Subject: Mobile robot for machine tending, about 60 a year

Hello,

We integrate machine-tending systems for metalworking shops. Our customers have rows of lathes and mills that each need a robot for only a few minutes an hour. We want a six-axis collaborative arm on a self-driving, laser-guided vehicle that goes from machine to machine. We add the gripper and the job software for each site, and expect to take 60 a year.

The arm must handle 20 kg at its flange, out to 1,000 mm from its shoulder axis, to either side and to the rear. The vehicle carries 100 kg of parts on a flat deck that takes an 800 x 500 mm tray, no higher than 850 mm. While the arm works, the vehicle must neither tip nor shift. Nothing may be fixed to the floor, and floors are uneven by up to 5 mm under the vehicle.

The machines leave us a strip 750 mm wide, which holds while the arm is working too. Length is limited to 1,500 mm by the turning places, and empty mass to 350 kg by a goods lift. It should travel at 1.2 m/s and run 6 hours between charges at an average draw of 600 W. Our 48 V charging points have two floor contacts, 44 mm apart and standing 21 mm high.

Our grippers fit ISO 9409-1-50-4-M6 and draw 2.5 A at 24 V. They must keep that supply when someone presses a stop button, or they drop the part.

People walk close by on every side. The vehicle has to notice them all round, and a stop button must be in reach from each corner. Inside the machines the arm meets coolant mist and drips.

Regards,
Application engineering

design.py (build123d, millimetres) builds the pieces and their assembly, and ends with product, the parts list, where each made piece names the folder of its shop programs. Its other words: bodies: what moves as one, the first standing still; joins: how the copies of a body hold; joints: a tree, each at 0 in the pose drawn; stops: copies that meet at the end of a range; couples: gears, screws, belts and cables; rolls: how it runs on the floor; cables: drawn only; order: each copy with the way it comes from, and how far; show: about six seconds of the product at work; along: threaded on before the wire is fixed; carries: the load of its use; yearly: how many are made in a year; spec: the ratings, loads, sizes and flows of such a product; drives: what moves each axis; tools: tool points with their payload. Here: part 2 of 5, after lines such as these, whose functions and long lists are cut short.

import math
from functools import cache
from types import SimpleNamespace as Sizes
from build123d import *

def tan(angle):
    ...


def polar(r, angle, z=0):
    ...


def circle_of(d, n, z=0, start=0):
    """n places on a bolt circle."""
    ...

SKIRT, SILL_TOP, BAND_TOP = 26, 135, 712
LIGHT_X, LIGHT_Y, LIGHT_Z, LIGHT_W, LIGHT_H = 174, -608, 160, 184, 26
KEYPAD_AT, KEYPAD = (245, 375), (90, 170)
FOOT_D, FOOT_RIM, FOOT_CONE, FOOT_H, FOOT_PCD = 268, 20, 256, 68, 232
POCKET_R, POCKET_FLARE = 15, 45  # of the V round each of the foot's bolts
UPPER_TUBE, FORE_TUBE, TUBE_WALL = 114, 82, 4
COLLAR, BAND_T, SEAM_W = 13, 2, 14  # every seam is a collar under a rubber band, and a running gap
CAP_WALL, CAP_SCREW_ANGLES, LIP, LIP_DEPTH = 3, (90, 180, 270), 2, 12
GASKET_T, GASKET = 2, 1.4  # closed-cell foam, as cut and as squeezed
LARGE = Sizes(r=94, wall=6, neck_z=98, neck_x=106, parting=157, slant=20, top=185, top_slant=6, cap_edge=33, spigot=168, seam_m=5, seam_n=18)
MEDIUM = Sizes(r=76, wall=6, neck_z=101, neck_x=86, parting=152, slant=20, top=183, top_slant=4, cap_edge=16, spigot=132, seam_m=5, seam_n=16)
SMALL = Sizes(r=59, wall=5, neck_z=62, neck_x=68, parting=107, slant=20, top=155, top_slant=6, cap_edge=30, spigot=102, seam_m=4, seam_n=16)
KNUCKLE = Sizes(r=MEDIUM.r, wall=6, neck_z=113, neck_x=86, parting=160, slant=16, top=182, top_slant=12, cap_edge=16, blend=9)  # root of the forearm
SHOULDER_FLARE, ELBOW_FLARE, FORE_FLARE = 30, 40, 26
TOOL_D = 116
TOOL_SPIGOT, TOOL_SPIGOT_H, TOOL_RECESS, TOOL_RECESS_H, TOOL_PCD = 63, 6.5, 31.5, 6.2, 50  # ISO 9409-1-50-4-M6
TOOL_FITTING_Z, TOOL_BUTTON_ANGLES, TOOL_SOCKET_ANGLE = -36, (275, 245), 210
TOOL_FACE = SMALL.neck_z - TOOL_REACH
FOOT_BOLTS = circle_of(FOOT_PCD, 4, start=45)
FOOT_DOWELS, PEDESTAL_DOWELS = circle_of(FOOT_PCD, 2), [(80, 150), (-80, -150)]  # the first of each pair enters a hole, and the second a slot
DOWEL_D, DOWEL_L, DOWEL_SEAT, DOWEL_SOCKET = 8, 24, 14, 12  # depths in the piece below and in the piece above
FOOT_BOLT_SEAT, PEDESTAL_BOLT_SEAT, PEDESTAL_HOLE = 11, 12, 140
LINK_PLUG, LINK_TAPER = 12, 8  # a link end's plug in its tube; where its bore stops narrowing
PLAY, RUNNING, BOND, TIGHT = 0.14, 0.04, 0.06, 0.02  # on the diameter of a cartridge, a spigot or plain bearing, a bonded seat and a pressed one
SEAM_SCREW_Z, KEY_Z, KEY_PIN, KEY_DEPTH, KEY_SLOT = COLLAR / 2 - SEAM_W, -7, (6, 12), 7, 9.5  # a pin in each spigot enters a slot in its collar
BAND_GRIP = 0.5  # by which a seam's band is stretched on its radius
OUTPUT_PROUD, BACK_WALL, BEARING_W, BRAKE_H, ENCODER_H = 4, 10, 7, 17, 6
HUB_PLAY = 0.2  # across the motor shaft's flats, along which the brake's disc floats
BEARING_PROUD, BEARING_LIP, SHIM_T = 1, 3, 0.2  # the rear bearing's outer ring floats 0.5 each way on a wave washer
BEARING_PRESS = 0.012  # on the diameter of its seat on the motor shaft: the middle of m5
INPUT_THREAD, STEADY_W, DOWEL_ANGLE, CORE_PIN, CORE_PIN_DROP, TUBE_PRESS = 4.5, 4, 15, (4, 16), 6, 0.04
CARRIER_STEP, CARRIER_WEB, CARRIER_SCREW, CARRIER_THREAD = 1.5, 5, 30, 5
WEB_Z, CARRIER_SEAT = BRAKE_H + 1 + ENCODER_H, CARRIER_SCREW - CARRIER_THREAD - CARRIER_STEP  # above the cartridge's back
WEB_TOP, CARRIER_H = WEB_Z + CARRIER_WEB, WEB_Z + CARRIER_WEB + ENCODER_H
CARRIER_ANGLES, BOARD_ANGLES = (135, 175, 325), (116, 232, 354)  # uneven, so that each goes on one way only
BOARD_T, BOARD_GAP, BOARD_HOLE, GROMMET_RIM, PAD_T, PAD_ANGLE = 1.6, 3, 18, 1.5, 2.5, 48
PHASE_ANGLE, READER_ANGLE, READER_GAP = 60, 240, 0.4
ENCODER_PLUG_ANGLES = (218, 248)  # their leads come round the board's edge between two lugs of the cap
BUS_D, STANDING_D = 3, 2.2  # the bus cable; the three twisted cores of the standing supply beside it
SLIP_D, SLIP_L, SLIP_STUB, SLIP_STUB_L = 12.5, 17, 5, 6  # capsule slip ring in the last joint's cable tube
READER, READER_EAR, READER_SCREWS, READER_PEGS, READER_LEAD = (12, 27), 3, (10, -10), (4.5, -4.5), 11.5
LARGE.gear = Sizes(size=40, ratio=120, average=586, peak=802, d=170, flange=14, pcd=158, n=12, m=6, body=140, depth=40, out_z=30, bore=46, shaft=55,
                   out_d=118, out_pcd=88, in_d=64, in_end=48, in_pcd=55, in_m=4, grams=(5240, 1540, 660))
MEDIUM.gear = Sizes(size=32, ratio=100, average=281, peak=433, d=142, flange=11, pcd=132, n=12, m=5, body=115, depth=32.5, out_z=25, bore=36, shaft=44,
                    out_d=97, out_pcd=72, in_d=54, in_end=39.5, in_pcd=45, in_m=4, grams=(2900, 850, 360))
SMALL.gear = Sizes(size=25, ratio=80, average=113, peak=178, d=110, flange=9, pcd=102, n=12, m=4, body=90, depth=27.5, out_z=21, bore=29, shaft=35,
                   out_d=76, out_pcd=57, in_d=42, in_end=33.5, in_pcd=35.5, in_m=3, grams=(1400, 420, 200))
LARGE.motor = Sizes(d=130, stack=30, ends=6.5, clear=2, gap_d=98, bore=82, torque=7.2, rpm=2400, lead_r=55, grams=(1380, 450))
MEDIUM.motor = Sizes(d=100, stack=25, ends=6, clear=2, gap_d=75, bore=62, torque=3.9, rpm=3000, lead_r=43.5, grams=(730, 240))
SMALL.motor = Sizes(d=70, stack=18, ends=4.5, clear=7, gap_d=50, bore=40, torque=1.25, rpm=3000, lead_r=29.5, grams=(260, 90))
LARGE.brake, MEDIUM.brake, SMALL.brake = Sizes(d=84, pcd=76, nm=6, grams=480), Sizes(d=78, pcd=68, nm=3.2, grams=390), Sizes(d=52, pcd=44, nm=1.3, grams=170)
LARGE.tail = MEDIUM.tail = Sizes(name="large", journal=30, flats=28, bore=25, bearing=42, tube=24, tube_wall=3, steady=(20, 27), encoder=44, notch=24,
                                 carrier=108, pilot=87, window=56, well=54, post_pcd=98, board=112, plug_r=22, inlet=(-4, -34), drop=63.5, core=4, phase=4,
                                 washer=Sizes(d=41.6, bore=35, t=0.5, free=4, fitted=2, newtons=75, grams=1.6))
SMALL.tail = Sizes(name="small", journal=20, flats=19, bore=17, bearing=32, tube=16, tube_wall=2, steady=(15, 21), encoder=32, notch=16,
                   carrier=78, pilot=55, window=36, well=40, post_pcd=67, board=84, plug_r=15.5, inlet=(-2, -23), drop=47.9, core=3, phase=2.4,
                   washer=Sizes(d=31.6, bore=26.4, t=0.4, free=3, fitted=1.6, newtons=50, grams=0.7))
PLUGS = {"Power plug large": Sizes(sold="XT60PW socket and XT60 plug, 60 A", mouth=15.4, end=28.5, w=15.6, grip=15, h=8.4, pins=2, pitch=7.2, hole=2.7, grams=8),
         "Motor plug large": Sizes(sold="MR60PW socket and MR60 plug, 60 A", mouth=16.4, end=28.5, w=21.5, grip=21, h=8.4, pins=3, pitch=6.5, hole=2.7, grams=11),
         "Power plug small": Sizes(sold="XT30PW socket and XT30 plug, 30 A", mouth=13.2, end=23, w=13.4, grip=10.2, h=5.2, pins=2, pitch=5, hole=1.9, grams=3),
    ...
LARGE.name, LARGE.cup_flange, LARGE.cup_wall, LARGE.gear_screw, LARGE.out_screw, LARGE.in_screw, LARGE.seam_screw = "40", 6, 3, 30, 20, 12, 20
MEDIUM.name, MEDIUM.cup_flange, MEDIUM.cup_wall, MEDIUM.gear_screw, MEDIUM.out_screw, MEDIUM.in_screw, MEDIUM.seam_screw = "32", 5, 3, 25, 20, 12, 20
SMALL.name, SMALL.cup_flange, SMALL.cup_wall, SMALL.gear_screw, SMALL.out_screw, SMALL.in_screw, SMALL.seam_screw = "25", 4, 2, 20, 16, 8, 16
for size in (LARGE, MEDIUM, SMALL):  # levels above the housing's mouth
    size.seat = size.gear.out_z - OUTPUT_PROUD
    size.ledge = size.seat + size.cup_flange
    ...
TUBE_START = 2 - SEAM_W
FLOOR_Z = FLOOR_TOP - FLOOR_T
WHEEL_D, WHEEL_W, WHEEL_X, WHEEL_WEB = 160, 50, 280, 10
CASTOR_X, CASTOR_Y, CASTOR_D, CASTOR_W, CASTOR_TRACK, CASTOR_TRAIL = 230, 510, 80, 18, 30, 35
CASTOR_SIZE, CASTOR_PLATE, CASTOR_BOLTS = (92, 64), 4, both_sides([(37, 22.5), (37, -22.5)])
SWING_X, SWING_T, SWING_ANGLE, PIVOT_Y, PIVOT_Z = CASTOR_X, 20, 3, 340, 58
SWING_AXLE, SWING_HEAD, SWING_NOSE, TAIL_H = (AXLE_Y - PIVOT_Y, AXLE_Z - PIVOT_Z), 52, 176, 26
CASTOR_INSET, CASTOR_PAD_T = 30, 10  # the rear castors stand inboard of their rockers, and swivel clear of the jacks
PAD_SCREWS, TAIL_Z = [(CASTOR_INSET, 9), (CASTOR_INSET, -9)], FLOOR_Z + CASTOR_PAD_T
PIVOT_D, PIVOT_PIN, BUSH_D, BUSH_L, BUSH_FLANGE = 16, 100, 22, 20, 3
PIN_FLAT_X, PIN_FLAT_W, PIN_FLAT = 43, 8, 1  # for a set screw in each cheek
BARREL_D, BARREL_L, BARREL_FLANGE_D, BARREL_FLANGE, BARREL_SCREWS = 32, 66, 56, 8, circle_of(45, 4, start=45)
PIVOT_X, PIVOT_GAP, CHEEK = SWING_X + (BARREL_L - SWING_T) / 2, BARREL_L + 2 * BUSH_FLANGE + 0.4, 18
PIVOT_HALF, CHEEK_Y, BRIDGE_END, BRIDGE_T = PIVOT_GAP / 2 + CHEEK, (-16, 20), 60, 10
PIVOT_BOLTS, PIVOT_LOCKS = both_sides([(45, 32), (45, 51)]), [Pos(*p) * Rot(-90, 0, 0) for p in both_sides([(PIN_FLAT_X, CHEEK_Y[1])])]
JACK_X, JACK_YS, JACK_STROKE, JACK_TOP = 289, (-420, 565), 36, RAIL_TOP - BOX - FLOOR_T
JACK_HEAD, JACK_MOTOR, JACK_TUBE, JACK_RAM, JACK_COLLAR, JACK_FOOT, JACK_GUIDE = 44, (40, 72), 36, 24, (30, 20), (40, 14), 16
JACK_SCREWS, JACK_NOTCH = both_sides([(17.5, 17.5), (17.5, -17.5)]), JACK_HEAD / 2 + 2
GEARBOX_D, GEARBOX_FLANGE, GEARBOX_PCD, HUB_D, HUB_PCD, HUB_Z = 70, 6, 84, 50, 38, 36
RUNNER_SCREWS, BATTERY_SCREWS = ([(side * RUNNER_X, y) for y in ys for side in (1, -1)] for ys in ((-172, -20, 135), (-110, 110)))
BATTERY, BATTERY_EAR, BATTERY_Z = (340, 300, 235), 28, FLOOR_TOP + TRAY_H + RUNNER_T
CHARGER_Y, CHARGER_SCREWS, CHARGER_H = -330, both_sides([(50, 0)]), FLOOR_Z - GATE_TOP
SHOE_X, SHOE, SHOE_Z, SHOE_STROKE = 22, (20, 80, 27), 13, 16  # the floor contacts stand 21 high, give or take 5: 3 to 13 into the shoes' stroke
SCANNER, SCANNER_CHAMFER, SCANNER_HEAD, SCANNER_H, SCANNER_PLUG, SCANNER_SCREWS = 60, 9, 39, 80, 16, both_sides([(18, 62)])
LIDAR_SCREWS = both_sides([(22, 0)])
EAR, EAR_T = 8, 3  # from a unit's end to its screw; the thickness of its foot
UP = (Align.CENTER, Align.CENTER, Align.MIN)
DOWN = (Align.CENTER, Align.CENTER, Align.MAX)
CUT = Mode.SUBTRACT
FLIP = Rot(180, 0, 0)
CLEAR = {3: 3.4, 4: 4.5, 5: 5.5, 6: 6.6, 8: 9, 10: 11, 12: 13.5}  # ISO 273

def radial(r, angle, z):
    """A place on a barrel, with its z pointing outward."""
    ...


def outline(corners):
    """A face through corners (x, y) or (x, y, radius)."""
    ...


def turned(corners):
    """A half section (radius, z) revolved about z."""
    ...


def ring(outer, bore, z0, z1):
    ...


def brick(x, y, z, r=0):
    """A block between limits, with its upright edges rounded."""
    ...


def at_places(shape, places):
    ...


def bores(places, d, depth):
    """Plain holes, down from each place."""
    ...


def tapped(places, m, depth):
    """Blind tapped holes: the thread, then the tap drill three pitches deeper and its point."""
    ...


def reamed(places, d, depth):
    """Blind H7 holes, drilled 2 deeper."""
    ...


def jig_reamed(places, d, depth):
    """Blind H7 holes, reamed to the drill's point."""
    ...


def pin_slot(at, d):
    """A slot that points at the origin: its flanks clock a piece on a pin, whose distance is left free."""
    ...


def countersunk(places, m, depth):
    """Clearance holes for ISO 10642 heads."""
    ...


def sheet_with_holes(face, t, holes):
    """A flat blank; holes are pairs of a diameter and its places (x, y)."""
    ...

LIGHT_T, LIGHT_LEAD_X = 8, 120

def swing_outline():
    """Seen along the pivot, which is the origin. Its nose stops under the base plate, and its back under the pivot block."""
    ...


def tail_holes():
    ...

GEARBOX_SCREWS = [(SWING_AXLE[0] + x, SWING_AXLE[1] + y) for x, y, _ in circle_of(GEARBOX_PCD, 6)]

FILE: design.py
def make_swing_arm():
    with BuildPart() as arm:
        holes = [(GEARBOX_D, [SWING_AXLE]), (5, GEARBOX_SCREWS), (BARREL_D, [(0, 0)]), (6, BARREL_SCREWS)]  # M5 and M6
        add(sheet_with_holes(swing_outline(), SWING_T, holes))
        add(bores(tail_holes(), CLEAR[8], TAIL_H), mode=CUT)
    return arm.part


def pivot_hub_section():
    r, bore, rim, top = (BARREL_D - RUNNING) / 2, BUSH_D / 2, BARREL_FLANGE_D / 2, SWING_T + BARREL_FLANGE
    return [(bore + 0.5, 0), (r - 0.5, 0), (r, 0.5), (r, SWING_T), (rim, SWING_T), (rim, top), (r, top), (r, BARREL_L - 0.5), (r - 0.5, BARREL_L),
            (bore + 0.5, BARREL_L), (bore, BARREL_L - 0.5), (bore, 0.5)]


def make_pivot_hub():
    """Spreads the rocker's two bushes to both sides of the line from wheel to castor."""
    with BuildPart() as hub:
        add(turned(pivot_hub_section()))
        add(bores([(x, y, SWING_T + BARREL_FLANGE) for x, y, _ in BARREL_SCREWS], CLEAR[6], BARREL_FLANGE), mode=CUT)
    return hub.part


def make_castor_pad():
    with BuildPart() as pad:
        with BuildSketch():
            RectangleRounded(*CASTOR_SIZE, 6)
            with Locations(*CASTOR_BOLTS, *PAD_SCREWS):
                Circle(4, mode=CUT)  # M8
        extrude(amount=CASTOR_PAD_T)
    return pad.part


def make_pivot_block():
    """A fork under the base plate; the origin is on the pivot."""
    top = FLOOR_Z - PIVOT_Z
    with BuildPart() as block:
        add(brick((-PIVOT_HALF, PIVOT_HALF), (CHEEK_Y[0], BRIDGE_END), (-PIVOT_D, top), 4))
        add(brick((-PIVOT_GAP / 2, PIVOT_GAP / 2), CHEEK_Y, (-PIVOT_D, top - BRIDGE_T)), mode=CUT)
        add(brick((-PIVOT_HALF, PIVOT_HALF), (CHEEK_Y[1], BRIDGE_END), (-PIVOT_D, top - BRIDGE_T)), mode=CUT)
        add(bores([(*p, top) for p in PIVOT_BOLTS], CLEAR[8], BRIDGE_T), mode=CUT)
        add(bores([radial(PIVOT_HALF, 0, 0)], PIVOT_D, 2 * PIVOT_HALF), mode=CUT)  # H7, in line
        add(bores(PIVOT_LOCKS, 6, CHEEK_Y[1]), mode=CUT)  # M6
    return block.part


def pivot_pin_section(stock=0):
    r, end = (PIVOT_D - RUNNING) / 2, PIVOT_PIN / 2
    half = [(0, end), (r - 1, end), (r + stock, end - 1 - stock)]
    return [(x, -z) for x, z in half] + half[::-1]


def make_pivot_pin():
    """Hardened, and ground to e7: it has 0.03 to 0.07 of play in the bushes, whose bores close to H7 as they are pressed in."""
    with BuildPart() as pin:
        add(turned(pivot_pin_section()))
        with Locations(*[(0, PIVOT_D / 2, side * PIN_FLAT_X) for side in (1, -1)]):
            Box(PIVOT_D, 2 * PIN_FLAT, PIN_FLAT_W, mode=CUT)
    return pin.part


# ---------------------------------------------------------------- outside of the arm
def tee(s, r, z0, z1, x1):
    """Barrel and neck of radius r, blended like a pipe tee."""
    blend = min(s.neck_z, s.neck_x - 2) - r
    low = s.neck_z - r - blend - 20
    with BuildPart(mode=Mode.PRIVATE) as body:
        side = outline([(-r, low), (r, low), (r, s.neck_z - r, blend), (s.neck_x + 30, s.neck_z - r), (s.neck_x + 30, s.neck_z + r),
                        (r, s.neck_z + r, blend), (r, s.top + 40), (-r, s.top + 40)])
        extrude(Plane.XZ * side, r, both=True)
        flanks = body.edges().filter_by(Plane.XZ).filter_by(lambda e: low + 1 < e.center().Z < s.top + 39 and e.center().X < s.neck_x + 29)
        fillet(flanks, r - 0.5)
        add(brick((-r - 1, x1), (-r - 1, r + 1), (z0, z1)), mode=Mode.INTERSECT)
    return body.part


def parting(s, lift=0):
    """The slanted plane between a housing and its cap."""
    return Plane(Pos(0, 0, s.parting) * Rot(0, -s.slant, 0)).offset(lift)


def housing_skin(s):
    with BuildPart(mode=Mode.PRIVATE) as skin:
        add(tee(s, s.r, 0, s.top + 30, s.neck_x))
        split(bisect_by=parting(s), keep=Keep.BOTTOM)
    return skin.part


def cap_rim(s, skin, n=48):
    """Points round the parting face of a housing."""
    rim = skin.faces().filter_by(parting(s))[0].outer_wire()
    start = rim.param_at_point((-s.r, 0, s.parting - s.r * tan(s.slant)))
    return [rim.position_at((start + k / n) % 1) for k in range(n)]


def dome(s, rim, wall, lift):
    """A cap's body: the rim, drawn in and levelled out toward the crown."""
    sections = []
    for inset, rise in ((0, 0), (0.03, 0.33), (0.14, 0.63), (0.36, 0.85), (0.66, 0.96), (1, 1)):
        k, foot = 1 - inset * s.cap_edge / s.r, s.parting + lift / math.cos(math.radians(s.slant))
        level, slope = foot + rise * (s.top - wall - foot), tan(s.slant) + rise * (tan(s.top_slant) - tan(s.slant))
        points = [Vector(k * x, k * y, level + slope * k * x) for x, y, _ in rim]
        sections.append(Face(Wire([Edge.make_spline(points, periodic=True, parameters=list(range(len(points) + 1)))])))
    with BuildPart(mode=Mode.PRIVATE) as body:
        loft(sections)
    return body.part


def knuckle_skin(z0=COLLAR, x1=KNUCKLE.neck_x, lift=0):
    """The forearm's root: an elbow-sized barrel with a wrist-sized neck."""
    with BuildPart(mode=Mode.PRIVATE) as skin:
        with Locations(Pos(0, 0, z0) * Rot(0, 0, 180)):
            Cylinder(KNUCKLE.r, KNUCKLE.top + 60 - z0, align=UP)
        with Locations(radial(0, 0, KNUCKLE.neck_z)):
            Cylinder(SMALL.r, x1, align=UP)
        fillet(skin.edges().filter_by(GeomType.BSPLINE), KNUCKLE.blend)
        split(bisect_by=parting(KNUCKLE, lift), keep=Keep.BOTTOM)
    return skin.part


def flare(s, tube, length):
    """The trumpet from a seam to a link's tube, as (radius, z)."""
    step = s.r - tube / 2
    return [(s.r - 0.5, 0), (s.r, 0.5), (s.r, 0.27 * length, 0.28 * length), (s.r - step, 0.72 * length, 0.35 * length), (tube / 2, length)]


def neck(s):
    """The seam at a housing's neck: z points away from the housing, and the collar lies below z = 0."""
    return Location(Plane((SEAM_W + s.neck_x, 0, s.neck_z), x_dir=(0, 0, 1), z_dir=(1, 0, 0)))


# ---------------------------------------------------------------- pieces of the arm
def seam_places(s, r):
    """The radial screws of a seam, at radius r."""
    return [radial(r, (k + 0.5) * 360 / s.seam_n, SEAM_SCREW_Z) for k in range(s.seam_n)]


def collar(s):
    """The socket of a seam, with its countersunk holes and the slot for the key pin"""
    outer, inner, top = s.r - BAND_T, s.spigot / 2, COLLAR - SEAM_W
    with BuildPart(mode=Mode.PRIVATE) as socket:
        add(turned([(inner, -SEAM_W), (outer, -SEAM_W), (outer, top), (inner + 0.5, top), (inner, top - 0.5)]))
        add(countersunk(seam_places(s, outer), s.seam_m, outer - inner + 1), mode=CUT)
        with Locations((inner, 0, top)):
            Box(2 * (s.r - inner), KEY_PIN[0] + TIGHT, KEY_SLOT, align=DOWN, mode=CUT)
    return socket.part


def seam_threads(s):
    """The tapped holes of a spigot, and the seat of its key pin."""
    r = (s.spigot - RUNNING) / 2
    return tapped(seam_places(s, r), s.seam_m, s.seam_screw - (s.r - BAND_T - s.spigot / 2) + 1.5) + jig_reamed([radial(r, 0, KEY_Z)], KEY_PIN[0], KEY_DEPTH)


def opening(s):
    """Radius of the hole under a cap."""
    return s.r - s.wall - LIP


def cap_screws(s, r):
    return [radial(r, angle, s.parting + polar(s.r, angle)[0] * tan(s.slant) - 6.5) for angle in CAP_SCREW_ANGLES]


def housing_room(s, past=1):
    """What the sand core leaves hollow behind the reducer's seat"""
    floor = s.ledge + 3 * s.gear.m + 3
    with BuildPart(mode=Mode.PRIVATE) as room:
        add(tee(s, s.r - s.wall, floor, s.top + 30, s.neck_x - s.wall))
        split(bisect_by=parting(s, -LIP_DEPTH), keep=Keep.BOTTOM)
        with BuildPart():
            add(radial(0, 0, s.neck_z) * ring(s.spigot - 8, 0, s.r / 2, s.neck_x + past))
            split(bisect_by=parting(s, -s.wall), keep=Keep.BOTTOM)
            add(ring(2 * s.r - 2, 0, 0, floor), mode=CUT)
        add(ring(2 * opening(s), 0, floor + 1, s.top + 30 + past))
    return room.part


def core_pin(s, z):
    """Clocks reducer, cartridge and housing to each other."""
    return polar(s.gear.pcd / 2, DOWEL_ANGLE, z)


def housing(s):
    mouth, sleeve = s.gear.d / 2 + 0.3, s.gear.body / 2 + s.cup_wall
    with BuildPart(mode=Mode.PRIVATE) as case:
        add(housing_skin(s))
        add(housing_room(s), mode=CUT)
        add(turned([(0, 0), (mouth + 0.5, 0), (mouth, 0.5), (mouth, s.ledge), (sleeve, s.ledge), (sleeve, s.neck_z), (0, s.neck_z)]), mode=CUT)
        add(neck(s) * collar(s))
        add(tapped([Pos(*p) * FLIP for p in circle_of(s.gear.pcd, s.gear.n, s.ledge)], s.gear.m, 2 * s.gear.m + 1), mode=CUT)
        add(reamed([Pos(*core_pin(s, s.ledge)) * FLIP], CORE_PIN[0], CORE_PIN[1] / 2), mode=CUT)
        add(countersunk(cap_screws(s, s.r), 3, s.wall + LIP + 1), mode=CUT)
    return case.part


def make_housing_40():
    return housing(LARGE)


def make_housing_32():
    return housing(MEDIUM)


def make_housing_25():
    return housing(SMALL)


def knuckle_room(past=1):
    with BuildPart(mode=Mode.PRIVATE) as room:
        add(ring(2 * (KNUCKLE.r - KNUCKLE.wall), 0, COLLAR + 7, KNUCKLE.top + 30))
        fillet(room.edges().group_by(Axis.Z)[0], 3)
        split(bisect_by=parting(KNUCKLE, -LIP_DEPTH), keep=Keep.BOTTOM)
        add(ring(2 * opening(KNUCKLE), 0, KNUCKLE.neck_z, KNUCKLE.top + 30 + past))
        add(ring(MEDIUM.spigot - 8, 0, COLLAR - past, KNUCKLE.neck_z))
        add(radial(0, 0, KNUCKLE.neck_z) * ring(SMALL.spigot - 8, 0, KNUCKLE.r / 2, KNUCKLE.neck_x + past))
    return room.part


def make_knuckle():
    with BuildPart() as knuckle:
        add(knuckle_skin())
        add(knuckle_room(), mode=CUT)
        add([neck(KNUCKLE) * collar(SMALL), Pos(0, 0, COLLAR - SEAM_W) * FLIP * collar(MEDIUM)])
        add(countersunk(cap_screws(KNUCKLE, KNUCKLE.r), 3, KNUCKLE.wall + LIP + 1), mode=CUT)
    return knuckle.part


LUG_PLAY, LUG_T = 0.3, 9
CAP_RIB_T, CAP_RIB_DEPTH, CAP_RIB_PLAY, CAP_RIB_START = 5, 24, 1, 3  # the large cap's rib ends in its side lugs, beside their screws


def cap(s, skin):
    """A domed shell with a flange for the gasket and three lugs that reach into the housing."""
    lug = opening(s) - LUG_PLAY
    with BuildPart(mode=Mode.PRIVATE) as shell:
        add(dome(s, cap_rim(s, skin), 0, GASKET))
        with BuildPart(mode=CUT):
            add(dome(s, circle_of(2 * (s.r - CAP_WALL - 0.5), 24, start=187), CAP_WALL, -1))
            with BuildPart(mode=CUT):
                add(ring(2 * s.r + 10, 2 * lug - 4, 0, s.top + 30))
                split(bisect_by=parting(s, GASKET + CAP_WALL), keep=Keep.BOTTOM)
        with BuildPart():
            add([Rot(0, 0, angle) * brick((lug - LUG_T, s.r), (-7, 7), (0, s.top + 30)) for angle in CAP_SCREW_ANGLES])
            add(ring(2 * lug, 0, 0, s.top + 30), mode=Mode.INTERSECT)
            split(bisect_by=parting(s, GASKET + CAP_WALL + 1), keep=Keep.BOTTOM)
            split(bisect_by=parting(s, -LIP_DEPTH - 3), keep=Keep.TOP)
            add(bores(cap_screws(s, lug), 2.4, LUG_T), mode=CUT)
    return shell.part


def make_cap_40():
    """It runs out flat toward the neck, where it has no lug. A rib inside that half of the rim keeps the gasket squeezed."""
    outer = opening(LARGE) - CAP_RIB_PLAY
    with BuildPart() as shell:
        add(ring(2 * outer, 2 * (outer - CAP_RIB_T), 0, LARGE.top + 30))
        split(bisect_by=Plane.YZ.offset(CAP_RIB_START), keep=Keep.TOP)
        split(bisect_by=parting(LARGE, GASKET + CAP_WALL), keep=Keep.BOTTOM)
        split(bisect_by=parting(LARGE, -CAP_RIB_DEPTH), keep=Keep.TOP)
        add(cap(LARGE, housing_skin(LARGE)))
    return shell.part


def make_cap_32():
    return cap(MEDIUM, housing_skin(MEDIUM))


def make_cap_25():
    return cap(SMALL, housing_skin(SMALL))


def make_knuckle_cap():
    return cap(KNUCKLE, knuckle_skin())


def gasket(s):
    """Lies flat on the parting face"""
    stretch = 1 / math.cos(math.radians(s.slant))
    with BuildPart(mode=Mode.PRIVATE) as seal:
        with BuildSketch():
            Ellipse((s.r - 0.5) * stretch, s.r - 0.5)
            Ellipse((opening(s) + 0.5) * stretch, opening(s) + 0.5, mode=CUT)
        extrude(amount=GASKET_T)
    return seal.part


def make_gasket_40():
    return gasket(LARGE)


def make_gasket_32():
    return gasket(MEDIUM)


def make_gasket_25():
    return gasket(SMALL)


def make_knuckle_gasket():
    return gasket(KNUCKLE)


def seam_band(s):
    """Covers the screws, and reaches over the running gap as a dust lip."""
    with BuildPart(mode=Mode.PRIVATE) as band:
        add(ring(2 * s.r, 2 * (s.r - BAND_T - BAND_GRIP), -SEAM_W, -0.3))
    return band.part


def make_band_40():
    return seam_band(LARGE)


def make_band_32():
    return seam_band(MEDIUM)


def make_band_25():
    return seam_band(SMALL)


def link_end_section(s, tube, length, stock=0):
    """stock: what stays on the spigot and its end until the link is welded."""
    spigot, plug, end = (s.spigot - RUNNING) / 2, tube / 2 - TUBE_WALL - 0.15, -SEAM_W - stock
    inner, r = min(plug - 4, spigot - 21), spigot + stock
    return [(spigot - 20, 1 - SEAM_W), (spigot - 20, end), (r - 0.5, end), (r, end + 0.5), (r, 0), *flare(s, tube, length), (plug, length),
            (plug, length + LINK_PLUG - 1), (plug - 1, length + LINK_PLUG), (inner, length + LINK_PLUG), (inner, LINK_TAPER)]


def link_end(s, tube, length):
    with BuildPart(mode=Mode.PRIVATE) as end:
        add(turned(link_end_section(s, tube, length)))
        add(seam_threads(s), mode=CUT)
    return end.part


def make_shoulder_end():
    return link_end(LARGE, UPPER_TUBE, SHOULDER_FLARE)


def make_elbow_end():
    return link_end(MEDIUM, UPPER_TUBE, ELBOW_FLARE)


def make_forearm_end():
    return link_end(SMALL, FORE_TUBE, FORE_FLARE)


def make_upper_arm_tube():
    with BuildPart() as tube:
        add(ring(UPPER_TUBE, UPPER_TUBE - 2 * TUBE_WALL, SHOULDER_FLARE, UPPER_SPAN - ELBOW_FLARE))
    return tube.part


def make_forearm_tube():
    with BuildPart() as tube:
        add(ring(FORE_TUBE, FORE_TUBE - 2 * TUBE_WALL, FORE_FLARE, FORE_SPAN - FORE_FLARE))
    return tube.part


def foot_blank():
    top = FOOT_H - SEAM_W
    with BuildPart(mode=Mode.PRIVATE) as blank:
        add(turned([(LARGE.r - 2, 0), (FOOT_D / 2, 0), (FOOT_D / 2, FOOT_RIM - 1), (FOOT_D / 2 - 1, FOOT_RIM), (FOOT_CONE / 2, FOOT_RIM), (LARGE.r, top),
                    (LARGE.spigot / 2 - 4, top), (LARGE.spigot / 2 - 4, top - 8), (LARGE.r - 2, top - 24)]))
        add(Pos(0, 0, FOOT_H) * collar(LARGE))
    return blank.part


def bolt_pocket(inset=0):
    """A V with a round root about the bolt, open toward +x."""
    apex, mouth = (inset - POCKET_R) / math.sin(math.radians(POCKET_FLARE)), 2 * POCKET_R
    return outline([(apex, 0, POCKET_R - inset), *[(mouth, side * (mouth - apex) * tan(POCKET_FLARE)) for side in (-1, 1)]])


def make_foot():
    with BuildPart() as foot:
        add(foot_blank())
        with BuildSketch(Plane.XY.offset(FOOT_RIM)):
            pocket = bolt_pocket()
            with PolarLocations(FOOT_PCD / 2, len(FOOT_BOLTS), 45):
                add(pocket)
        extrude(amount=FOOT_H, mode=CUT)
        with Locations(*[(x, y, FOOT_RIM) for x, y, _ in FOOT_BOLTS]):
            CounterBoreHole(CLEAR[12] / 2, 10, FOOT_RIM - FOOT_BOLT_SEAT)
        add(reamed([Pos(*FOOT_DOWELS[0]) * FLIP], DOWEL_D, DOWEL_SOCKET), mode=CUT)
        extrude(pin_slot(FOOT_DOWELS[1], DOWEL_D), DOWEL_SOCKET, mode=CUT)
    return foot.part


TOOL_WALL, TOOL_FLOOR = 8, 14
TOOL_MODULE_D, TOOL_MODULE_H, TOOL_MODULE_PCD, TOOL_MODULE_TURN = 40, 18, 50, 115
TOOL_MODULE_Z, TOOL_MODULE_SCREWS = TOOL_FACE + TOOL_FLOOR, [p[:2] for p in circle_of(TOOL_MODULE_PCD, 2, start=TOOL_MODULE_TURN)]


def tool_fitting(angle):
    return radial(TOOL_D / 2 - 1, angle, TOOL_FITTING_Z)


def make_tool_flange():
    r, spigot, recess, shoulder = TOOL_D / 2, TOOL_SPIGOT / 2, TOOL_RECESS / 2, TOOL_FACE + TOOL_SPIGOT_H
    with BuildPart() as flange:
        add(turned([(0, TOOL_FACE + TOOL_RECESS_H), (recess, TOOL_FACE + TOOL_RECESS_H), (recess, TOOL_FACE + 1), (recess + 1, TOOL_FACE), (spigot - 1, TOOL_FACE),
                    (spigot, TOOL_FACE + 1), (spigot, shoulder), (r, shoulder, 2), (r, -SEAM_W), (r - TOOL_WALL - 2, -SEAM_W),
                    (r - TOOL_WALL - 2, TOOL_FACE + TOOL_FLOOR), (0, TOOL_FACE + TOOL_FLOOR)]))
        add(collar(SMALL))
        add(tapped([Pos(*p) * FLIP for p in circle_of(TOOL_PCD, 4, TOOL_FACE, 45)], 6, 8), mode=CUT)
        add(reamed([Pos(-TOOL_PCD / 2, 0, TOOL_FACE) * FLIP], 6, 6), mode=CUT)
        add(tapped([(*p, TOOL_MODULE_Z) for p in TOOL_MODULE_SCREWS], 3, 8), mode=CUT)
        fittings = [tool_fitting(angle) for angle in (*TOOL_BUTTON_ANGLES, TOOL_SOCKET_ANGLE)]
        add(at_places(ring(13, 0, 0, 2), fittings) + bores(fittings, 8, TOOL_WALL + 3), mode=CUT)  # spot faces, M8
    return flange.part


# ---------------------------------------------------------------- inside of the joints
def output_flange_section(s):
    rim, pilot, seat, bore = (s.spigot - RUNNING) / 2, (s.gear.out_d + TIGHT) / 2, (s.tail.tube - 1) / 2, s.tail.tube / 2 - s.tail.tube_wall
    return [(bore + 0.5, -SEAM_W), (rim - 0.5, -SEAM_W), (rim, 0.5 - SEAM_W), (rim, -1), (pilot + 0.5, -1), (pilot, -1.5), (pilot, -OUTPUT_PROUD),
            (seat + 0.5, -OUTPUT_PROUD), (seat, -OUTPUT_PROUD - 0.5), (seat, TUBE_START), (bore, TUBE_START), (bore, 0.5 - SEAM_W)]


def output_dowel(s, z):
    return polar(s.gear.out_pcd / 2, DOWEL_ANGLE, z)


def output_flange(s):
    with BuildPart(mode=Mode.PRIVATE) as flange:
        add(turned(output_flange_section(s)))
        add(bores(circle_of(s.gear.out_pcd, s.gear.n), CLEAR[s.gear.m], SEAM_W), mode=CUT)
        extrude(pin_slot(output_dowel(s, 0), KEY_PIN[0]), -SEAM_W, mode=CUT)  # the pilot alone centres it
        add(seam_threads(s), mode=CUT)
    return flange.part


def make_output_flange_40():
    return output_flange(LARGE)

def make_output_flange_32():
    return output_flange(MEDIUM)


def make_output_flange_25():
    return output_flange(SMALL)


def cartridge_section(s):
    body, stator, bearing, step = s.gear.body / 2, (s.motor.d + BOND) / 2, (s.tail.bearing + RUNNING) / 2, s.seat + s.gear.depth + 0.5
    sleeve, can, pilot = body + s.cup_wall - PLAY / 2, s.motor.d / 2 + 4, (s.tail.pilot - RUNNING) / 2
    return [(body + 0.5, s.seat), (s.gear.d / 2, s.seat), (s.gear.d / 2, s.ledge), (sleeve, s.ledge), (sleeve, step + 3), (sleeve - 1, step + 4), (can, step + 4),
            (can, s.back - CARRIER_STEP), (pilot, s.back - CARRIER_STEP), (pilot, s.back - 0.3), (pilot - 0.3, s.back),
            (bearing - BEARING_LIP, s.back), (bearing - BEARING_LIP, s.shim_z + SHIM_T), (bearing, s.shim_z + SHIM_T),
            (bearing, s.bearing_z + 0.5), (bearing + 0.5, s.bearing_z), (stator - 1.5, s.bearing_z), (stator - 1.5, s.stack_end), (stator, s.stack_end),
            (stator, step + 1), (stator + 1, step), (body, step), (body, s.seat + 0.5)]


def post_places(s, angles, z):
    return [polar(s.tail.post_pcd / 2, angle, z) for angle in angles]


def brake_places(s, z):
    return circle_of(s.brake.pcd, 3, z, 30)


def lead_notch(s):
    """Lets the motor's plug through."""
    near, far, half = s.motor.lead_r - 6, s.motor.d / 2 + 12, s.tail.notch / 2
    return Rot(0, 0, PHASE_ANGLE) * outline([(near, -half, 3.5), (far, -half), (far, half), (near, half, 3.5)])


def cartridge(s):
    """Centres on the reducer, and carries stator, rear bearing, brake and encoder carrier."""
    with BuildPart(mode=Mode.PRIVATE) as cup:
        add(turned(cartridge_section(s)))
        add(bores(circle_of(s.gear.pcd, s.gear.n, s.ledge), CLEAR[s.gear.m], s.cup_flange), mode=CUT)
        extrude(Pos(0, 0, s.seat) * pin_slot(core_pin(s, 0), CORE_PIN[0]), s.cup_flange, mode=CUT)
        add(bores(brake_places(s, s.back), 3, BACK_WALL), mode=CUT)  # M3
        add(tapped(post_places(s, CARRIER_ANGLES, s.back - CARRIER_STEP), 3, CARRIER_THREAD + 1), mode=CUT)
        extrude(Pos(0, 0, s.back) * lead_notch(s), -BACK_WALL - 1, mode=CUT)
    return cup.part


def make_cartridge_40():
    return cartridge(LARGE)


def make_cartridge_32():
    return cartridge(MEDIUM)


def make_cartridge_25():
    return cartridge(SMALL)


def motor_shaft_section(s, stock=0):
    face, pilot, hub, journal, bore = s.seat + s.gear.in_end, s.gear.in_d / 2, (s.motor.bore - BOND) / 2, s.tail.journal / 2, s.tail.bore / 2
    seat, tip, shoulder, end = journal + BEARING_PRESS / 2 + stock, (s.tail.flats - BOND) / 2, s.plate_z - ENCODER_H + 0.5, s.plate_z - 0.5
    return [(pilot + 0.5, face - 3), (hub + 2.5, face - 3), (hub + 2.5, s.stack_z + 2), (hub, s.stack_z + 2), (hub, s.stack_end - 0.5), (hub - 0.5, s.stack_end),
            (journal + 1.5, s.stack_end), (journal + 1.5, s.race_z), (seat, s.race_z), (seat, s.back), (journal - BOND / 2, s.back + 0.3),
            (journal - BOND / 2, shoulder), (tip, shoulder), (tip, end - 0.3), (tip - 0.3, end), (bore, end), (bore, face), (pilot, face), (pilot, face - 2.5)]


def motor_shaft(s):
    with BuildPart(mode=Mode.PRIVATE) as shaft:
        add(turned(motor_shaft_section(s)))
        screws = circle_of(s.gear.in_pcd, 6, s.stack_end)
        add(bores(screws, CLEAR[s.gear.in_m], s.stack_end - s.seat - s.gear.in_end), mode=CUT)
        add(bores(screws, 2 * s.gear.in_m, s.stack_end - s.seat - s.gear.in_end - s.web), mode=CUT)
        for side in (1, -1):  # flats for the brake's hub
            add(brick((-20, 20), (side * (s.tail.flats - HUB_PLAY) / 2, side * 20), (s.back + 0.5, s.plate_z)), mode=CUT)
    return shaft.part


def make_motor_shaft_40():
    return motor_shaft(LARGE)


def make_motor_shaft_32():
    return motor_shaft(MEDIUM)


def make_motor_shaft_25():
    return motor_shaft(SMALL)


def cable_tube_section(s):
    t, shoulder = s.tail, s.plate_z - 0.5
    r, bore, foot, journal = t.tube / 2, t.tube / 2 - t.tube_wall, (t.tube - 1 + TUBE_PRESS) / 2, (t.steady[0] - TIGHT) / 2
    seat, floor = (SLIP_D + BOND) / 2, s.tube_end - SLIP_L
    mouth = [(seat + 0.3, s.tube_end), (seat, s.tube_end - 0.3), (seat, floor), (bore, floor - 0.5)] if s is SMALL else [(bore, s.tube_end)]  # takes the slip ring
    return [(bore, TUBE_START), (foot - 0.3, TUBE_START), (foot, TUBE_START + 0.3), (foot, 0), (r, 0), (r, shoulder), (journal, shoulder),
            (journal, s.tube_end - 0.3), (journal - 0.3, s.tube_end), *mouth]


def cable_tube(s):
    """Turns with the output, keeps the cables off the motor shaft and carries the absolute encoder."""
    with BuildPart(mode=Mode.PRIVATE) as tube:
        add(turned(cable_tube_section(s)))
    return tube.part


def make_cable_tube_40():
    return cable_tube(LARGE)


def make_cable_tube_32():
    return cable_tube(MEDIUM)


def make_cable_tube_25():
    return cable_tube(SMALL)


def reader_place(s, z):
    """The middle of the encoders' readers, with its x pointing outward."""
    return Rot(0, 0, READER_ANGLE) * Pos(s.tail.encoder / 2 + READER_GAP + READER[0] / 2, 0, z)


def on_reader(s, ys, z):
    return [reader_place(s, z) * Pos(0, y, 0) for y in ys]


def reader_pocket(s):
    """For the upper reader, with a way out for its lead."""
    x, y, out = READER[0] / 2 + 1, READER[1] / 2 + 1.5, s.tail.carrier / 2 - s.tail.encoder / 2
    return reader_place(s, 0) * outline([(-x, -y, 3), (x, -y, 3), (x, 2 * READER_LEAD - y), (out, 2 * READER_LEAD - y), (out, y), (-x, y, 3)])


def carrier_section(t):
    r, pilot, seat, well = t.carrier / 2, t.pilot / 2, (t.steady[1] + TIGHT) / 2, t.well / 2
    return [(pilot + 0.3, -CARRIER_STEP), (r, -CARRIER_STEP), (r, CARRIER_H - 0.5), (r - 0.5, CARRIER_H), (well, CARRIER_H), (well, WEB_TOP), (seat - 1, WEB_TOP),
            (seat - 1, WEB_Z + STEADY_W), (seat, WEB_Z + STEADY_W), (seat, WEB_Z + 0.3), (seat + 0.3, WEB_Z), (pilot, WEB_Z), (pilot, 0.3 - CARRIER_STEP)]


def encoder_carrier(s):
    """Centres on the cartridge. It holds the cable tube's bearing and both readers, and leads the board's heat to the housing."""
    with BuildPart(mode=Mode.PRIVATE) as carrier:
        add(turned(carrier_section(s.tail)))
        with Locations(Pos(0, 0, WEB_Z) * Rot(0, 0, PHASE_ANGLE)):  # windows for the leads
            Box(2 * s.tail.carrier, s.tail.window, CARRIER_H, align=DOWN, mode=CUT)
        extrude(Pos(0, 0, WEB_TOP) * reader_pocket(s), ENCODER_H, mode=CUT)
        add(bores(on_reader(s, READER_SCREWS, WEB_TOP), CLEAR[3], CARRIER_WEB), mode=CUT)
        add(bores(on_reader(s, READER_PEGS, WEB_TOP), 2, CARRIER_WEB), mode=CUT)  # H7
        with Locations(*post_places(s, CARRIER_ANGLES, CARRIER_H)):
            CounterBoreHole(CLEAR[3] / 2, 3, CARRIER_H - CARRIER_SEAT)
        add(tapped(post_places(s, BOARD_ANGLES, CARRIER_H), 3, 7), mode=CUT)
    return carrier.part


def make_encoder_carrier_large():
    return encoder_carrier(LARGE)


def make_encoder_carrier_small():
    return encoder_carrier(SMALL)


def gap_pad(t):
    """Soft heat-conducting silicone, 3 W/m K, stuck to the carrier; the bridge's transistors squeeze it by a quarter."""
    with BuildPart(mode=Mode.PRIVATE) as pad:
        with BuildSketch():
            Circle(t.carrier / 2 - 1)
            Circle(t.well / 2, mode=CUT)
            Polygon((0, 0), *[polar(t.carrier, PHASE_ANGLE + way * PAD_ANGLE)[:2] for way in (-1, 1)], align=None, mode=Mode.INTERSECT)
        extrude(amount=PAD_T)
    return pad.part


def make_gap_pad_large():
    return gap_pad(LARGE.tail)


def make_gap_pad_small():
    return gap_pad(SMALL.tail)


def board_sockets(t):
    """Piece and place of each socket, with x toward its mouth. All stand on top of the board, and are plugged with the cap off."""
    power, rim = f"Power plug {t.name}", t.board / 2
    spoke = lambda r, angle, turn=0: Rot(0, 0, angle) * Pos(r, 0, 0) * Rot(0, 0, turn)
    return {"tube power": (power, Pos(*t.inlet) * Rot(0, 0, 160)), "tube bus": ("Bus plug", spoke(rim - 6, 143, 180)),
            "neck power": (power, spoke(t.plug_r, -28)), "neck bus": ("Bus plug", spoke(rim - 13, -68)),
            "motor": (f"Motor plug {t.name}", spoke(t.plug_r, PHASE_ANGLE)),
            "thermistor": ("Two-way plug", spoke(rim - 4.5, PHASE_ANGLE + 18)), "brake": ("Brake plug", spoke(rim - 4.5, PHASE_ANGLE - 18)),
            "motor encoder": ("Encoder plug", spoke(rim - 5.5, ENCODER_PLUG_ANGLES[0])), "output encoder": ("Encoder plug", spoke(rim - 5.5, ENCODER_PLUG_ANGLES[1]))}


def drive_board(s):
    with BuildPart(mode=Mode.PRIVATE) as board:
        add(ring(s.tail.board, BOARD_HOLE, 0, BOARD_T))
        add(bores(post_places(s, BOARD_ANGLES, BOARD_T), 3.2, BOARD_T), mode=CUT)
        for piece, place in map(board_sockets(s.tail).get, ("tube power", "neck power", "motor")):
            with Locations(place), GridLocations(0, PLUGS[piece].pitch, 1, PLUGS[piece].pins):
                Hole(PLUGS[piece].hole / 2)
    return board.part


def make_drive_board_large():
    return drive_board(LARGE)


def make_drive_board_small():
    return drive_board(SMALL)


# ---------------------------------------------------------------- bought parts of the joints
def make_reducer(s):
    g = s.gear
    with BuildPart() as case:
        add(ring(g.body, g.shaft + 1, 0, s.seat + g.depth))
        chamfer(case.edges().filter_by(GeomType.CIRCLE), 0.8)
        add(ring(g.d, g.body - 2, s.seat - g.flange, s.seat))
        add(ring(g.out_d + 0.9, 0, 0, s.seat - 2), mode=CUT)  # the output turns in here on its crossed rollers
        add(bores(circle_of(g.pcd, g.n, s.seat), CLEAR[g.m], g.flange), mode=CUT)
        add(bores([core_pin(s, s.seat)], CORE_PIN[0], CORE_PIN_DROP), mode=CUT)
    return case.part


def make_reducer_output(s):
    with BuildPart() as output:
        add(ring(s.gear.out_d, s.gear.shaft + 1, -OUTPUT_PROUD, s.seat - 2.3))
        chamfer(output.edges().filter_by(GeomType.CIRCLE), 0.5)
        add(bores([Pos(*p) * FLIP for p in circle_of(s.gear.out_pcd, s.gear.n, -OUTPUT_PROUD)], s.gear.m, s.out_thread), mode=CUT)
        add(bores([Pos(*output_dowel(s, -OUTPUT_PROUD)) * FLIP], KEY_PIN[0], KEY_DEPTH), mode=CUT)
    return output.part


def make_wave_generator(s):
    g, face = s.gear, s.seat + s.gear.in_end
    with BuildPart() as shaft:
        add(ring(g.in_d, g.bore, s.seat + g.depth + 0.4, face))
        chamfer(shaft.edges().group_by(Axis.Z)[-1], 0.5)
        add(ring(g.shaft, g.bore, 1 - OUTPUT_PROUD, face - 2))
        add(bores(circle_of(g.in_pcd, 6, face), g.in_m, INPUT_THREAD + 1), mode=CUT)
    return shaft.part


def make_stator(s):
    m = s.motor
    with BuildPart() as stator:
        add(ring(m.d - 5.6, m.gap_d + 2.6, -m.ends, m.stack + m.ends))  # potted windings
        chamfer(stator.edges().filter_by(GeomType.CIRCLE), 1.2)
        add(ring(m.d, m.gap_d, 0, m.stack))
        chamfer(stator.edges().filter_by(GeomType.CIRCLE).group_by(SortBy.RADIUS)[-1], 0.4)
        with Locations((0, 0, m.stack / 2)):
            with PolarLocations(m.gap_d / 2, 12):
                Box(2, 1.2, m.stack, mode=CUT)
    return stator.part


def make_rotor(s):
    with BuildPart() as rotor:
        add(ring(s.motor.gap_d - 1.2, s.motor.bore, 2, s.motor.stack))
        chamfer(rotor.edges().filter_by(GeomType.CIRCLE), 0.5)
    return rotor.part


def make_bearing_ring(bore, outer, width, inner):
    """A ring of a deep groove bearing; the row of balls is a bead on the inner one"""
    split_d, ball = bore + 0.4 * (outer - bore), (outer - bore) / 8
    with BuildPart() as race:
        add(ring(split_d, bore, 0, width) if inner else ring(outer, split_d + 0.4, 0, width))
        chamfer(race.edges().filter_by(GeomType.CIRCLE), 0.3)
        with Locations((0, 0, width / 2)):
            Torus((outer + bore) / 4, ball - RUNNING * inner, mode=Mode.ADD if inner else CUT)
    return race.part


def make_wave_washer(w):
    """Three waves, at their fitted height."""
    rise = (w.fitted - w.t) / 2
    rims = [Edge.make_spline([Vector(*polar(d / 2, a, rise + polar(rise, 3 * a)[0])) for a in range(0, 360, 15)], periodic=True, parameters=list(range(25)))
            for d in (w.bore, w.d)]
    with BuildPart() as washer:
        add(Solid.extrude(Face.make_surface_from_curves(*rims), (0, 0, w.t)))
    return washer.part


BRAKE_SEAT = 14  # of its sunk screws


def make_brake(s):
    with BuildPart() as brake:  # friction plate, armature and magnet
        add(ring(s.brake.d, s.tail.journal + 9, 0, BRAKE_H))
        add(ring(s.brake.pcd - 6, 0, 2, 5.4), mode=CUT)
        with Locations(*brake_places(s, BRAKE_H)):
            CounterBoreHole(CLEAR[3] / 2, 3, BRAKE_H - BRAKE_SEAT)
    return brake.part


def make_brake_disc(s):
    t = s.tail
    with BuildPart() as disc:
        add([ring(t.journal + 8, 0, 1, 12), ring(s.brake.pcd - 7, 0, 2.2, 5.2)])
        with BuildSketch():
            Circle(t.journal / 2)
            Rectangle(t.journal, t.flats + RUNNING, mode=Mode.INTERSECT)
        extrude(amount=BRAKE_H, mode=CUT)
    return disc.part


def make_encoder_ring(t, output):
    bore = t.steady[0] if output else t.flats
    with BuildPart() as disc:
        add(ring(t.encoder, bore, 0.5, ENCODER_H - 0.5))
        if output:  # its hub stands on the bearing's inner ring
            add(ring(bore + 2, bore, STEADY_W - CARRIER_WEB, 1))
    return disc.part


def make_reader(hole):
    with BuildPart() as reader:
        Box(READER[0], 13, ENCODER_H, align=UP)
        Box(*READER, READER_EAR, align=UP)
        with Locations(*[(0, y) for y in READER_PEGS]):
            Cylinder(1 - TIGHT / 2, 2, align=DOWN)
        add(bores([(0, y, READER_EAR) for y in READER_SCREWS], hole, READER_EAR), mode=CUT)
    return reader.part


def make_plug(p):
    with BuildPart() as pair:
        if p.mouth:
            add([brick((-2, p.mouth), (-p.w / 2, p.w / 2), (0, p.h)), brick((p.mouth, p.end), (-p.grip / 2, p.grip / 2), (0.2, p.h - 0.2), 1)])
        else:
            Box(p.t + 0.4, p.w, p.h - 3, align=UP)
            Box(p.t, p.grip, p.h, align=UP)
    return pair.part


def core_at(t, k):
    """Minus, plus and bus lie side by side through a joint, and the standing supply nests between the last two."""
    pitch = t.core + 0.4
    return (0, (k - 1) * pitch) if k < 3 else polar(pitch, 150)[:2]


def core_d(t, k):
    return (t.core, t.core, BUS_D, STANDING_D)[k]


def grommet(holes):
    with BuildPart(mode=Mode.PRIVATE) as bung:
        add([ring(BOARD_HOLE + 0.1, 0, -BOARD_T - 1, 0), ring(BOARD_HOLE + 2, 0, 0, GROMMET_RIM)])
        for place, d in holes:
            add(bores([(*place, GROMMET_RIM)], d, 6), mode=CUT)
    return bung.part


def make_grommet(t):
    """Grips the leads in the board's hole, so that their twist stays off the plugs."""
    return grommet([(core_at(t, k), core_d(t, k)) for k in range(4)])


def make_slip_ring_grommet():
    """Keeps the slip ring's stub from turning, and lets it follow the tube's run-out."""
    return grommet([((0, 0), SLIP_STUB - 0.4)])


def make_slip_ring():
    with BuildPart() as case:
        add(ring(SLIP_D, 0, -SLIP_L, 0))
        chamfer(case.edges().filter_by(GeomType.CIRCLE).sort_by(Axis.Z)[-1], 0.3)
        add(bores([(0, 0, 0)], SLIP_STUB + 0.1, SLIP_L - 2), mode=CUT)
    return case.part


def make_slip_ring_stub():
    with BuildPart() as stub:
        add(ring(SLIP_STUB, 0, 2.1 - SLIP_L, SLIP_STUB_L))
        chamfer(stub.edges().filter_by(GeomType.CIRCLE), 0.4)
        add(ring(BUS_D + 0.4, 0, 0, SLIP_STUB_L), mode=CUT)
    return stub.part


FUSE_D, FUSE_L, FUSE_X = 14, 36, 22


def make_wrist_fuse():
    """Crimped into the plus core, which carries it, behind the knuckle's cap"""
    with BuildPart() as holder:
        add(turned([(2, 0), (FUSE_D / 2 - 3, 0), (FUSE_D / 2, 5), (FUSE_D / 2, FUSE_L - 5), (FUSE_D / 2 - 3, FUSE_L), (2, FUSE_L)]))
    return holder.part


def make_tool_button():
    with BuildPart() as button:
        add(turned([(0, -14), (4, -14), (4, 0), (6, 0), (6, 1.5), (4.5, 1.5), (4.5, 2.5, 0.8), (0, 2.5)]))
    return button.part


def module_sockets():
    """Piece and place of each socket in the tool module's side: the bus, and then one that faces each fitting of the flange."""
    pieces = ("Tool bus plug", "Tool lead plug", "Two-way plug", "Two-way plug")
    return [(piece, radial(TOOL_MODULE_D / 2 - 2, angle, TOOL_FITTING_Z - TOOL_MODULE_Z)) for piece, angle in zip(pieces, (0, TOOL_SOCKET_ANGLE, *TOOL_BUTTON_ANGLES))]


def make_tool_module():
    with BuildPart() as module:
        add(turned([(0, 0), (TOOL_MODULE_D / 2, 0), (TOOL_MODULE_D / 2, TOOL_MODULE_H, 2), (0, TOOL_MODULE_H)]))
        with BuildSketch():
            SlotCenterToCenter(TOOL_MODULE_PCD, 10, rotation=TOOL_MODULE_TURN)
        extrude(amount=EAR_T)
        add(bores([(*p, EAR_T) for p in TOOL_MODULE_SCREWS], CLEAR[3], EAR_T), mode=CUT)
        for piece, place in module_sockets():
            with Locations(place):
                Box(PLUGS[piece].t + 0.5, PLUGS[piece].w + 0.1, 3, align=UP, mode=CUT)
    return module.part


def make_tool_socket():
    with BuildPart() as socket:
        add(turned([(0, -14), (4, -14), (4, 0), (6, 0), (6, 2), (5, 2), (5, 4), (3.5, 4), (3.5, 0.5), (0, 0.5)]))
    return socket.part


# ---------------------------------------------------------------- bought parts of the vehicle
def make_gear_motor():
    """The face of its flange is at z = 0; gearbox, servo, brake and encoder lie below"""
    with BuildPart() as case:
        add([ring(GEARBOX_D, 0, -42, HUB_Z - 8), ring(GEARBOX_PCD + 12, 0, -GEARBOX_FLANGE, 0)])
        add([brick((-30, 30), (-30, 30), (-148, -42), 8), ring(56, 0, -170, -148), brick((-10, 10), (30, 42), (-145, -95))])
        add(brick((-6, 6), (27, 75), (-158, -154)))  # lever that frees the brake by hand
        add(ring(HUB_D + 0.8, 0, 10, HUB_Z), mode=CUT)
        add(bores(circle_of(GEARBOX_PCD, 6), CLEAR[5], GEARBOX_FLANGE), mode=CUT)
    return case.part


def make_gear_motor_hub():
    with BuildPart() as hub:
        add(ring(HUB_D, 0, 10.3, HUB_Z))
        chamfer(hub.edges().group_by(Axis.Z)[-1], 0.5)
        add(bores(circle_of(HUB_PCD, 6, HUB_Z), 6, 12), mode=CUT)
    return hub.part


def make_drive_wheel():
    """Its web lies on the hub at z = 0."""
    middle = WHEEL_X - (SWING_X - SWING_T / 2) - HUB_Z
    a, b, r = middle - WHEEL_W / 2, middle + WHEEL_W / 2, WHEEL_D / 2
    with BuildPart() as wheel:
        add(turned([(8, 0), (HUB_D / 2, 0), (HUB_D / 2, a), (r, a, 4), (r, b, 4), (r - 22, b), (r - 26, WHEEL_WEB), (8, WHEEL_WEB)]))
        add(bores(circle_of(HUB_PCD, 6, WHEEL_WEB), CLEAR[6], WHEEL_WEB), mode=CUT)
    return wheel.part


def make_castor_plate():
    w, length = CASTOR_SIZE
    with BuildPart() as plate:
        add(brick((-w / 2, w / 2), (-length / 2, length / 2), (FLOOR_Z - CASTOR_PLATE, FLOOR_Z), 8))
        add([ring(60, 0, FLOOR_Z - 10, FLOOR_Z - 1), ring(20, 0, FLOOR_Z - 15, FLOOR_Z - 1)])
        add(bores([(*p, FLOOR_Z) for p in CASTOR_BOLTS], CLEAR[8], CASTOR_PLATE), mode=CUT)
    return plate.part


def make_castor_fork():
    top, axle, reach = FLOOR_Z - 10.1, CASTOR_D / 2, (CASTOR_TRACK + CASTOR_W) / 2 + 0.1
    with BuildPart() as fork:
        blade = outline([(-24, top - 6), (CASTOR_TRAIL - 12, axle - 14, 8), (CASTOR_TRAIL + 18, axle - 14, 8), (28, top - 6)])
        extrude(Plane.YZ * blade, (CASTOR_TRACK - CASTOR_W) / 2 - 0.1, both=True)
        add(ring(70, 0, top - 7, top))
        add(bores([(0, 0, top)], 20.2, 5), mode=CUT)
        with Locations(Pos(0, CASTOR_TRAIL, axle) * Rot(0, 90, 0)):
            add([ring(12, 0, -reach, reach), ring(18, 0, reach, reach + 2), ring(18, 0, -reach - 2, -reach)])
    return fork.part


def make_castor_wheel():
    r, half = CASTOR_D / 2, CASTOR_W / 2
    with BuildPart() as wheel:
        with BuildSketch(Plane.XZ):
            with BuildLine():
                Polyline((r - 2, -half), (6.05, -half), (6.05, half), (r - 2, half))
                ThreePointArc((r - 2, half), (r, 0), (r - 2, -half))  # crowned, so that it swivels without scrubbing
            make_face()
        revolve(axis=Axis.Z)
    return wheel.part


def make_pivot_bush():
    with BuildPart() as bush:
        add([ring(BUSH_D, PIVOT_D, BUSH_FLANGE - BUSH_L, 0), ring(28, PIVOT_D, 0, BUSH_FLANGE)])
    return bush.part


JACK_MOUTH = SKIRT + JACK_FOOT[1] - JACK_TOP
JACK_COLLAR_Z = JACK_MOUTH + JACK_GUIDE + JACK_STROKE


def make_jack():
    """Hangs from its head at z = 0, with the motor toward +x; gearing, spindle and contacts lie inside"""
    half = JACK_HEAD / 2
    with BuildPart() as case:
        add([brick((-half, half), (-half, half), (-JACK_HEAD, 0), 3), ring(JACK_TUBE, 0, JACK_MOUTH, -JACK_HEAD)])
        add(at_places(ring(JACK_MOTOR[0], 0, 0, JACK_MOTOR[1]) + hex_socket(8, JACK_MOTOR[1] + 6, 6), [radial(half, 0, -half)]))  # the hexagon winds it by hand
        add([ring(JACK_RAM + 0.1, 0, JACK_MOUTH, JACK_COLLAR_Z), ring(JACK_COLLAR[0] + 0.1, 0, JACK_MOUTH + JACK_GUIDE, JACK_COLLAR_Z + JACK_COLLAR[1] + 1)], mode=CUT)
        add(bores(JACK_SCREWS, CLEAR[5], JACK_HEAD), mode=CUT)
    return case.part


def make_jack_foot():
    """The ram, with its stop collar and its polyurethane sole"""
    with BuildPart() as ram:
        add(ring(JACK_FOOT[0], 0, JACK_MOUTH - JACK_FOOT[1], JACK_MOUTH))
        chamfer(ram.edges().filter_by(GeomType.CIRCLE), 1)
        add([ring(JACK_RAM, 0, JACK_MOUTH, JACK_COLLAR_Z), ring(JACK_COLLAR[0], 0, JACK_COLLAR_Z, JACK_COLLAR_Z + JACK_COLLAR[1])])
    return ram.part


def hex_socket(across, top, depth):
    with BuildPart(mode=Mode.PRIVATE) as socket:
        with BuildSketch(Plane.XY.offset(top)):
            RegularPolygon(across / 2, 6, major_radius=False)
        extrude(amount=-depth)
    return socket.part


def make_set_screw(m, length):
    with BuildPart() as screw:
        add(turned([(0, -length), (m / 3, -length), (m / 2, m / 6 - length), (m / 2, 0), (0, 0)]))
        add(hex_socket(m / 2, 0, m / 2), mode=CUT)
    return screw.part


def make_pin(d, length):
    with BuildPart() as pin:
        Cylinder(d / 2, length, align=UP)
        chamfer(pin.edges().filter_by(GeomType.CIRCLE), d / 10)
    return pin.part


def make_tie_mount():
    with BuildPart() as mount:
        add(brick((-6, 6), (-6, 16), (-8, 0), 2))
        add([*bores([(0, 0, 0)], 5, 8), brick((-6, 6), (7, 13), (-5, -3))], mode=CUT)
    return mount.part


def make_battery():
    w, d, h = BATTERY
    with BuildPart() as pack:
        add([brick((-w / 2, w / 2), (-d / 2, d / 2), (0, h), 6), brick((-w / 2 - BATTERY_EAR, w / 2 + BATTERY_EAR), (20 - d / 2, d / 2 - 20), (0, EAR_T), 6)])
        add(brick((-70, 70), (d / 2 - 50, d / 2 - 14), (h, h + 14), 3))  # sockets
        add(brick((-70, 70), (-d / 2 - 30, -d / 2), (h - 60, h - 46), 0))  # handle
        add(brick((-58, 58), (-d / 2 - 20, -d / 2), (h - 60, h - 46)), mode=CUT)
        add(bores([(*p, EAR_T) for p in BATTERY_SCREWS], CLEAR[6], EAR_T), mode=CUT)
    return pack.part


SOCKET_H = 8


def make_unit(u, fins=False):
    """An electrical unit on a foot with two ears; its sockets stand in a row on top."""
    (w, d, h), ear = u.size, u.size[0] / 2 + EAR
    with BuildPart() as case:
        add([brick((-w / 2, w / 2), (-d / 2, d / 2), (0, h), 3), brick((-ear - EAR + 1, ear + EAR - 1), (-12, 12), (0, EAR_T), 3)])
        add(brick((5 - w / 2, w / 2 - 5), (-7, 7), (h, h + SOCKET_H)))
        if fins:
            add([brick((-w / 2, w / 2), (side * y, side * (y + 4)), (h - 8, h)) for y in range(12, int(d / 2) - 7, 8) for side in (1, -1)], mode=CUT)
        add(bores([(side * ear, 0, EAR_T) for side in (1, -1)], CLEAR[u.m], EAR_T), mode=CUT)
    return case.part


def make_charging_block():
    with BuildPart() as block:
        add([brick((-62, 62), (-45, 45), (-10, 0), 6), brick((-40, 40), (-45, 45), (-CHARGER_H, -10), 6), ring(26, 0, 0, 14)])
        with Locations(*[(side * SHOE_X, 0, SHOE_Z + SHOE_STROKE - FLOOR_Z) for side in (1, -1)]):
            Box(SHOE[0] + 0.2, SHOE[1] + 0.2, SHOE[2], align=UP, mode=CUT)
        add(bores([(x, y, 0) for x, y in CHARGER_SCREWS], CLEAR[6], 10), mode=CUT)
    return block.part


def make_charging_contact():
    w, length, h = SHOE
    with BuildPart() as shoe:
        ramps = [(-length / 2, h), (-length / 2, SHOE_STROKE), (-length / 8, 0), (length / 8, 0), (length / 2, SHOE_STROKE), (length / 2, h)]
        extrude(Plane.YZ * outline(ramps), w / 2, both=True)
    return shoe.part


def make_scanner():
    """Head down, looking toward -y; it scans 16 from the tip of its head."""
    half = SCANNER / 2
    with BuildPart() as scanner:
        add(brick((-half, half), (-half, half), (SCANNER_HEAD, SCANNER_H)))
        chamfer(scanner.edges().filter_by(Axis.Z).group_by(Axis.Y)[0], SCANNER_CHAMFER)
        add(turned([(0, 0), (half - 4, 0, 3), (half - 2, SCANNER_HEAD - 10), (half - 2, SCANNER_HEAD), (0, SCANNER_HEAD)]))
        add(brick((-9, 9), (-9, 24), (SCANNER_H, SCANNER_H + SCANNER_PLUG), 5))
        add(bores([Pos(x, half, z) * Rot(-90, 0, 0) for x, z in SCANNER_SCREWS], 4, 9), mode=CUT)
    return scanner.part


def make_lidar():
    with BuildPart() as lidar:
        add(turned([(0, 0), (34, 0), (34, 8), (32, 9), (34, 48, 2), (0, 48)]))
        add(brick((-30, 30), (10, 38), (0, 46), 4))
        add(bores([Pos(x, y, 0) * FLIP for x, y in LIDAR_SCREWS], 4, 9) + bores([FLIP], 12, 8), mode=CUT)
    return lidar.part


def make_cable_gland():
    with BuildPart() as gland:
        add([ring(12, 0, -8, 22), hex_socket(15, 3.5, 3.5), ring(16.7, 0, 5.5, 17)])
        Hole(2.5)
    return gland.part


def make_stop_button():
    with BuildPart() as button:
        add(turned([(0, -14), (11, -14), (11, 0), (15, 0), (15, 10), (12, 10), (12, 20), (20, 20), (20, 32, 3), (0, 33)]))
    return button.part


CONTACTS_DEPTH = 46


def make_contact_block(w, h):
    with BuildPart() as block:
        add([ring(30, 0, -6, 0), brick((-w / 2, w / 2), (-h / 2, h / 2), (-CONTACTS_DEPTH, -6), 2)])
        add(bores([(0, 0, 0)], 22, 14), mode=CUT)
    return block.part


def make_isolator_knob():
    with BuildPart() as knob:
        add([ring(22, 0, -14, 0), ring(44, 0, 0, 3), brick((-4, 4), (-20, 20), (3, 17), 3)])
    return knob.part


def make_push_button():
    with BuildPart() as button:
        add(turned([(0, -14), (11, -14), (11, 0), (15, 0), (15, 10), (12, 10), (12, 6), (0, 6)]))
    return button.part


def make_antenna():
    with BuildPart() as antenna:
        add(turned([(0, -12), (6, -12), (6, 0), (19, 0), (16, 49, 3), (0, 49)]))
    return antenna.part


def make_lamp():
    with BuildPart() as lamp:
        add(turned([(0, -12), (4, -12), (4, 0), (5, 0), (5, 2), (10, 9), (10, 10), (0, 10)]))
    return lamp.part


def make_keypad():
    w, d = KEYPAD
    with BuildPart() as pad:
        add(brick((-w / 2, w / 2), (-d / 2, d / 2), (0, 1.5), 6))
        with GridLocations(40, 50, 2, 3):
            Cylinder(12, 2.2, align=UP)
    return pad.part


def make_light_bar():
    with BuildPart() as bar:
        with BuildSketch():
            RectangleRounded(LIGHT_W - 2, LIGHT_H - 3, 5)
        extrude(amount=LIGHT_T)
    return bar.part
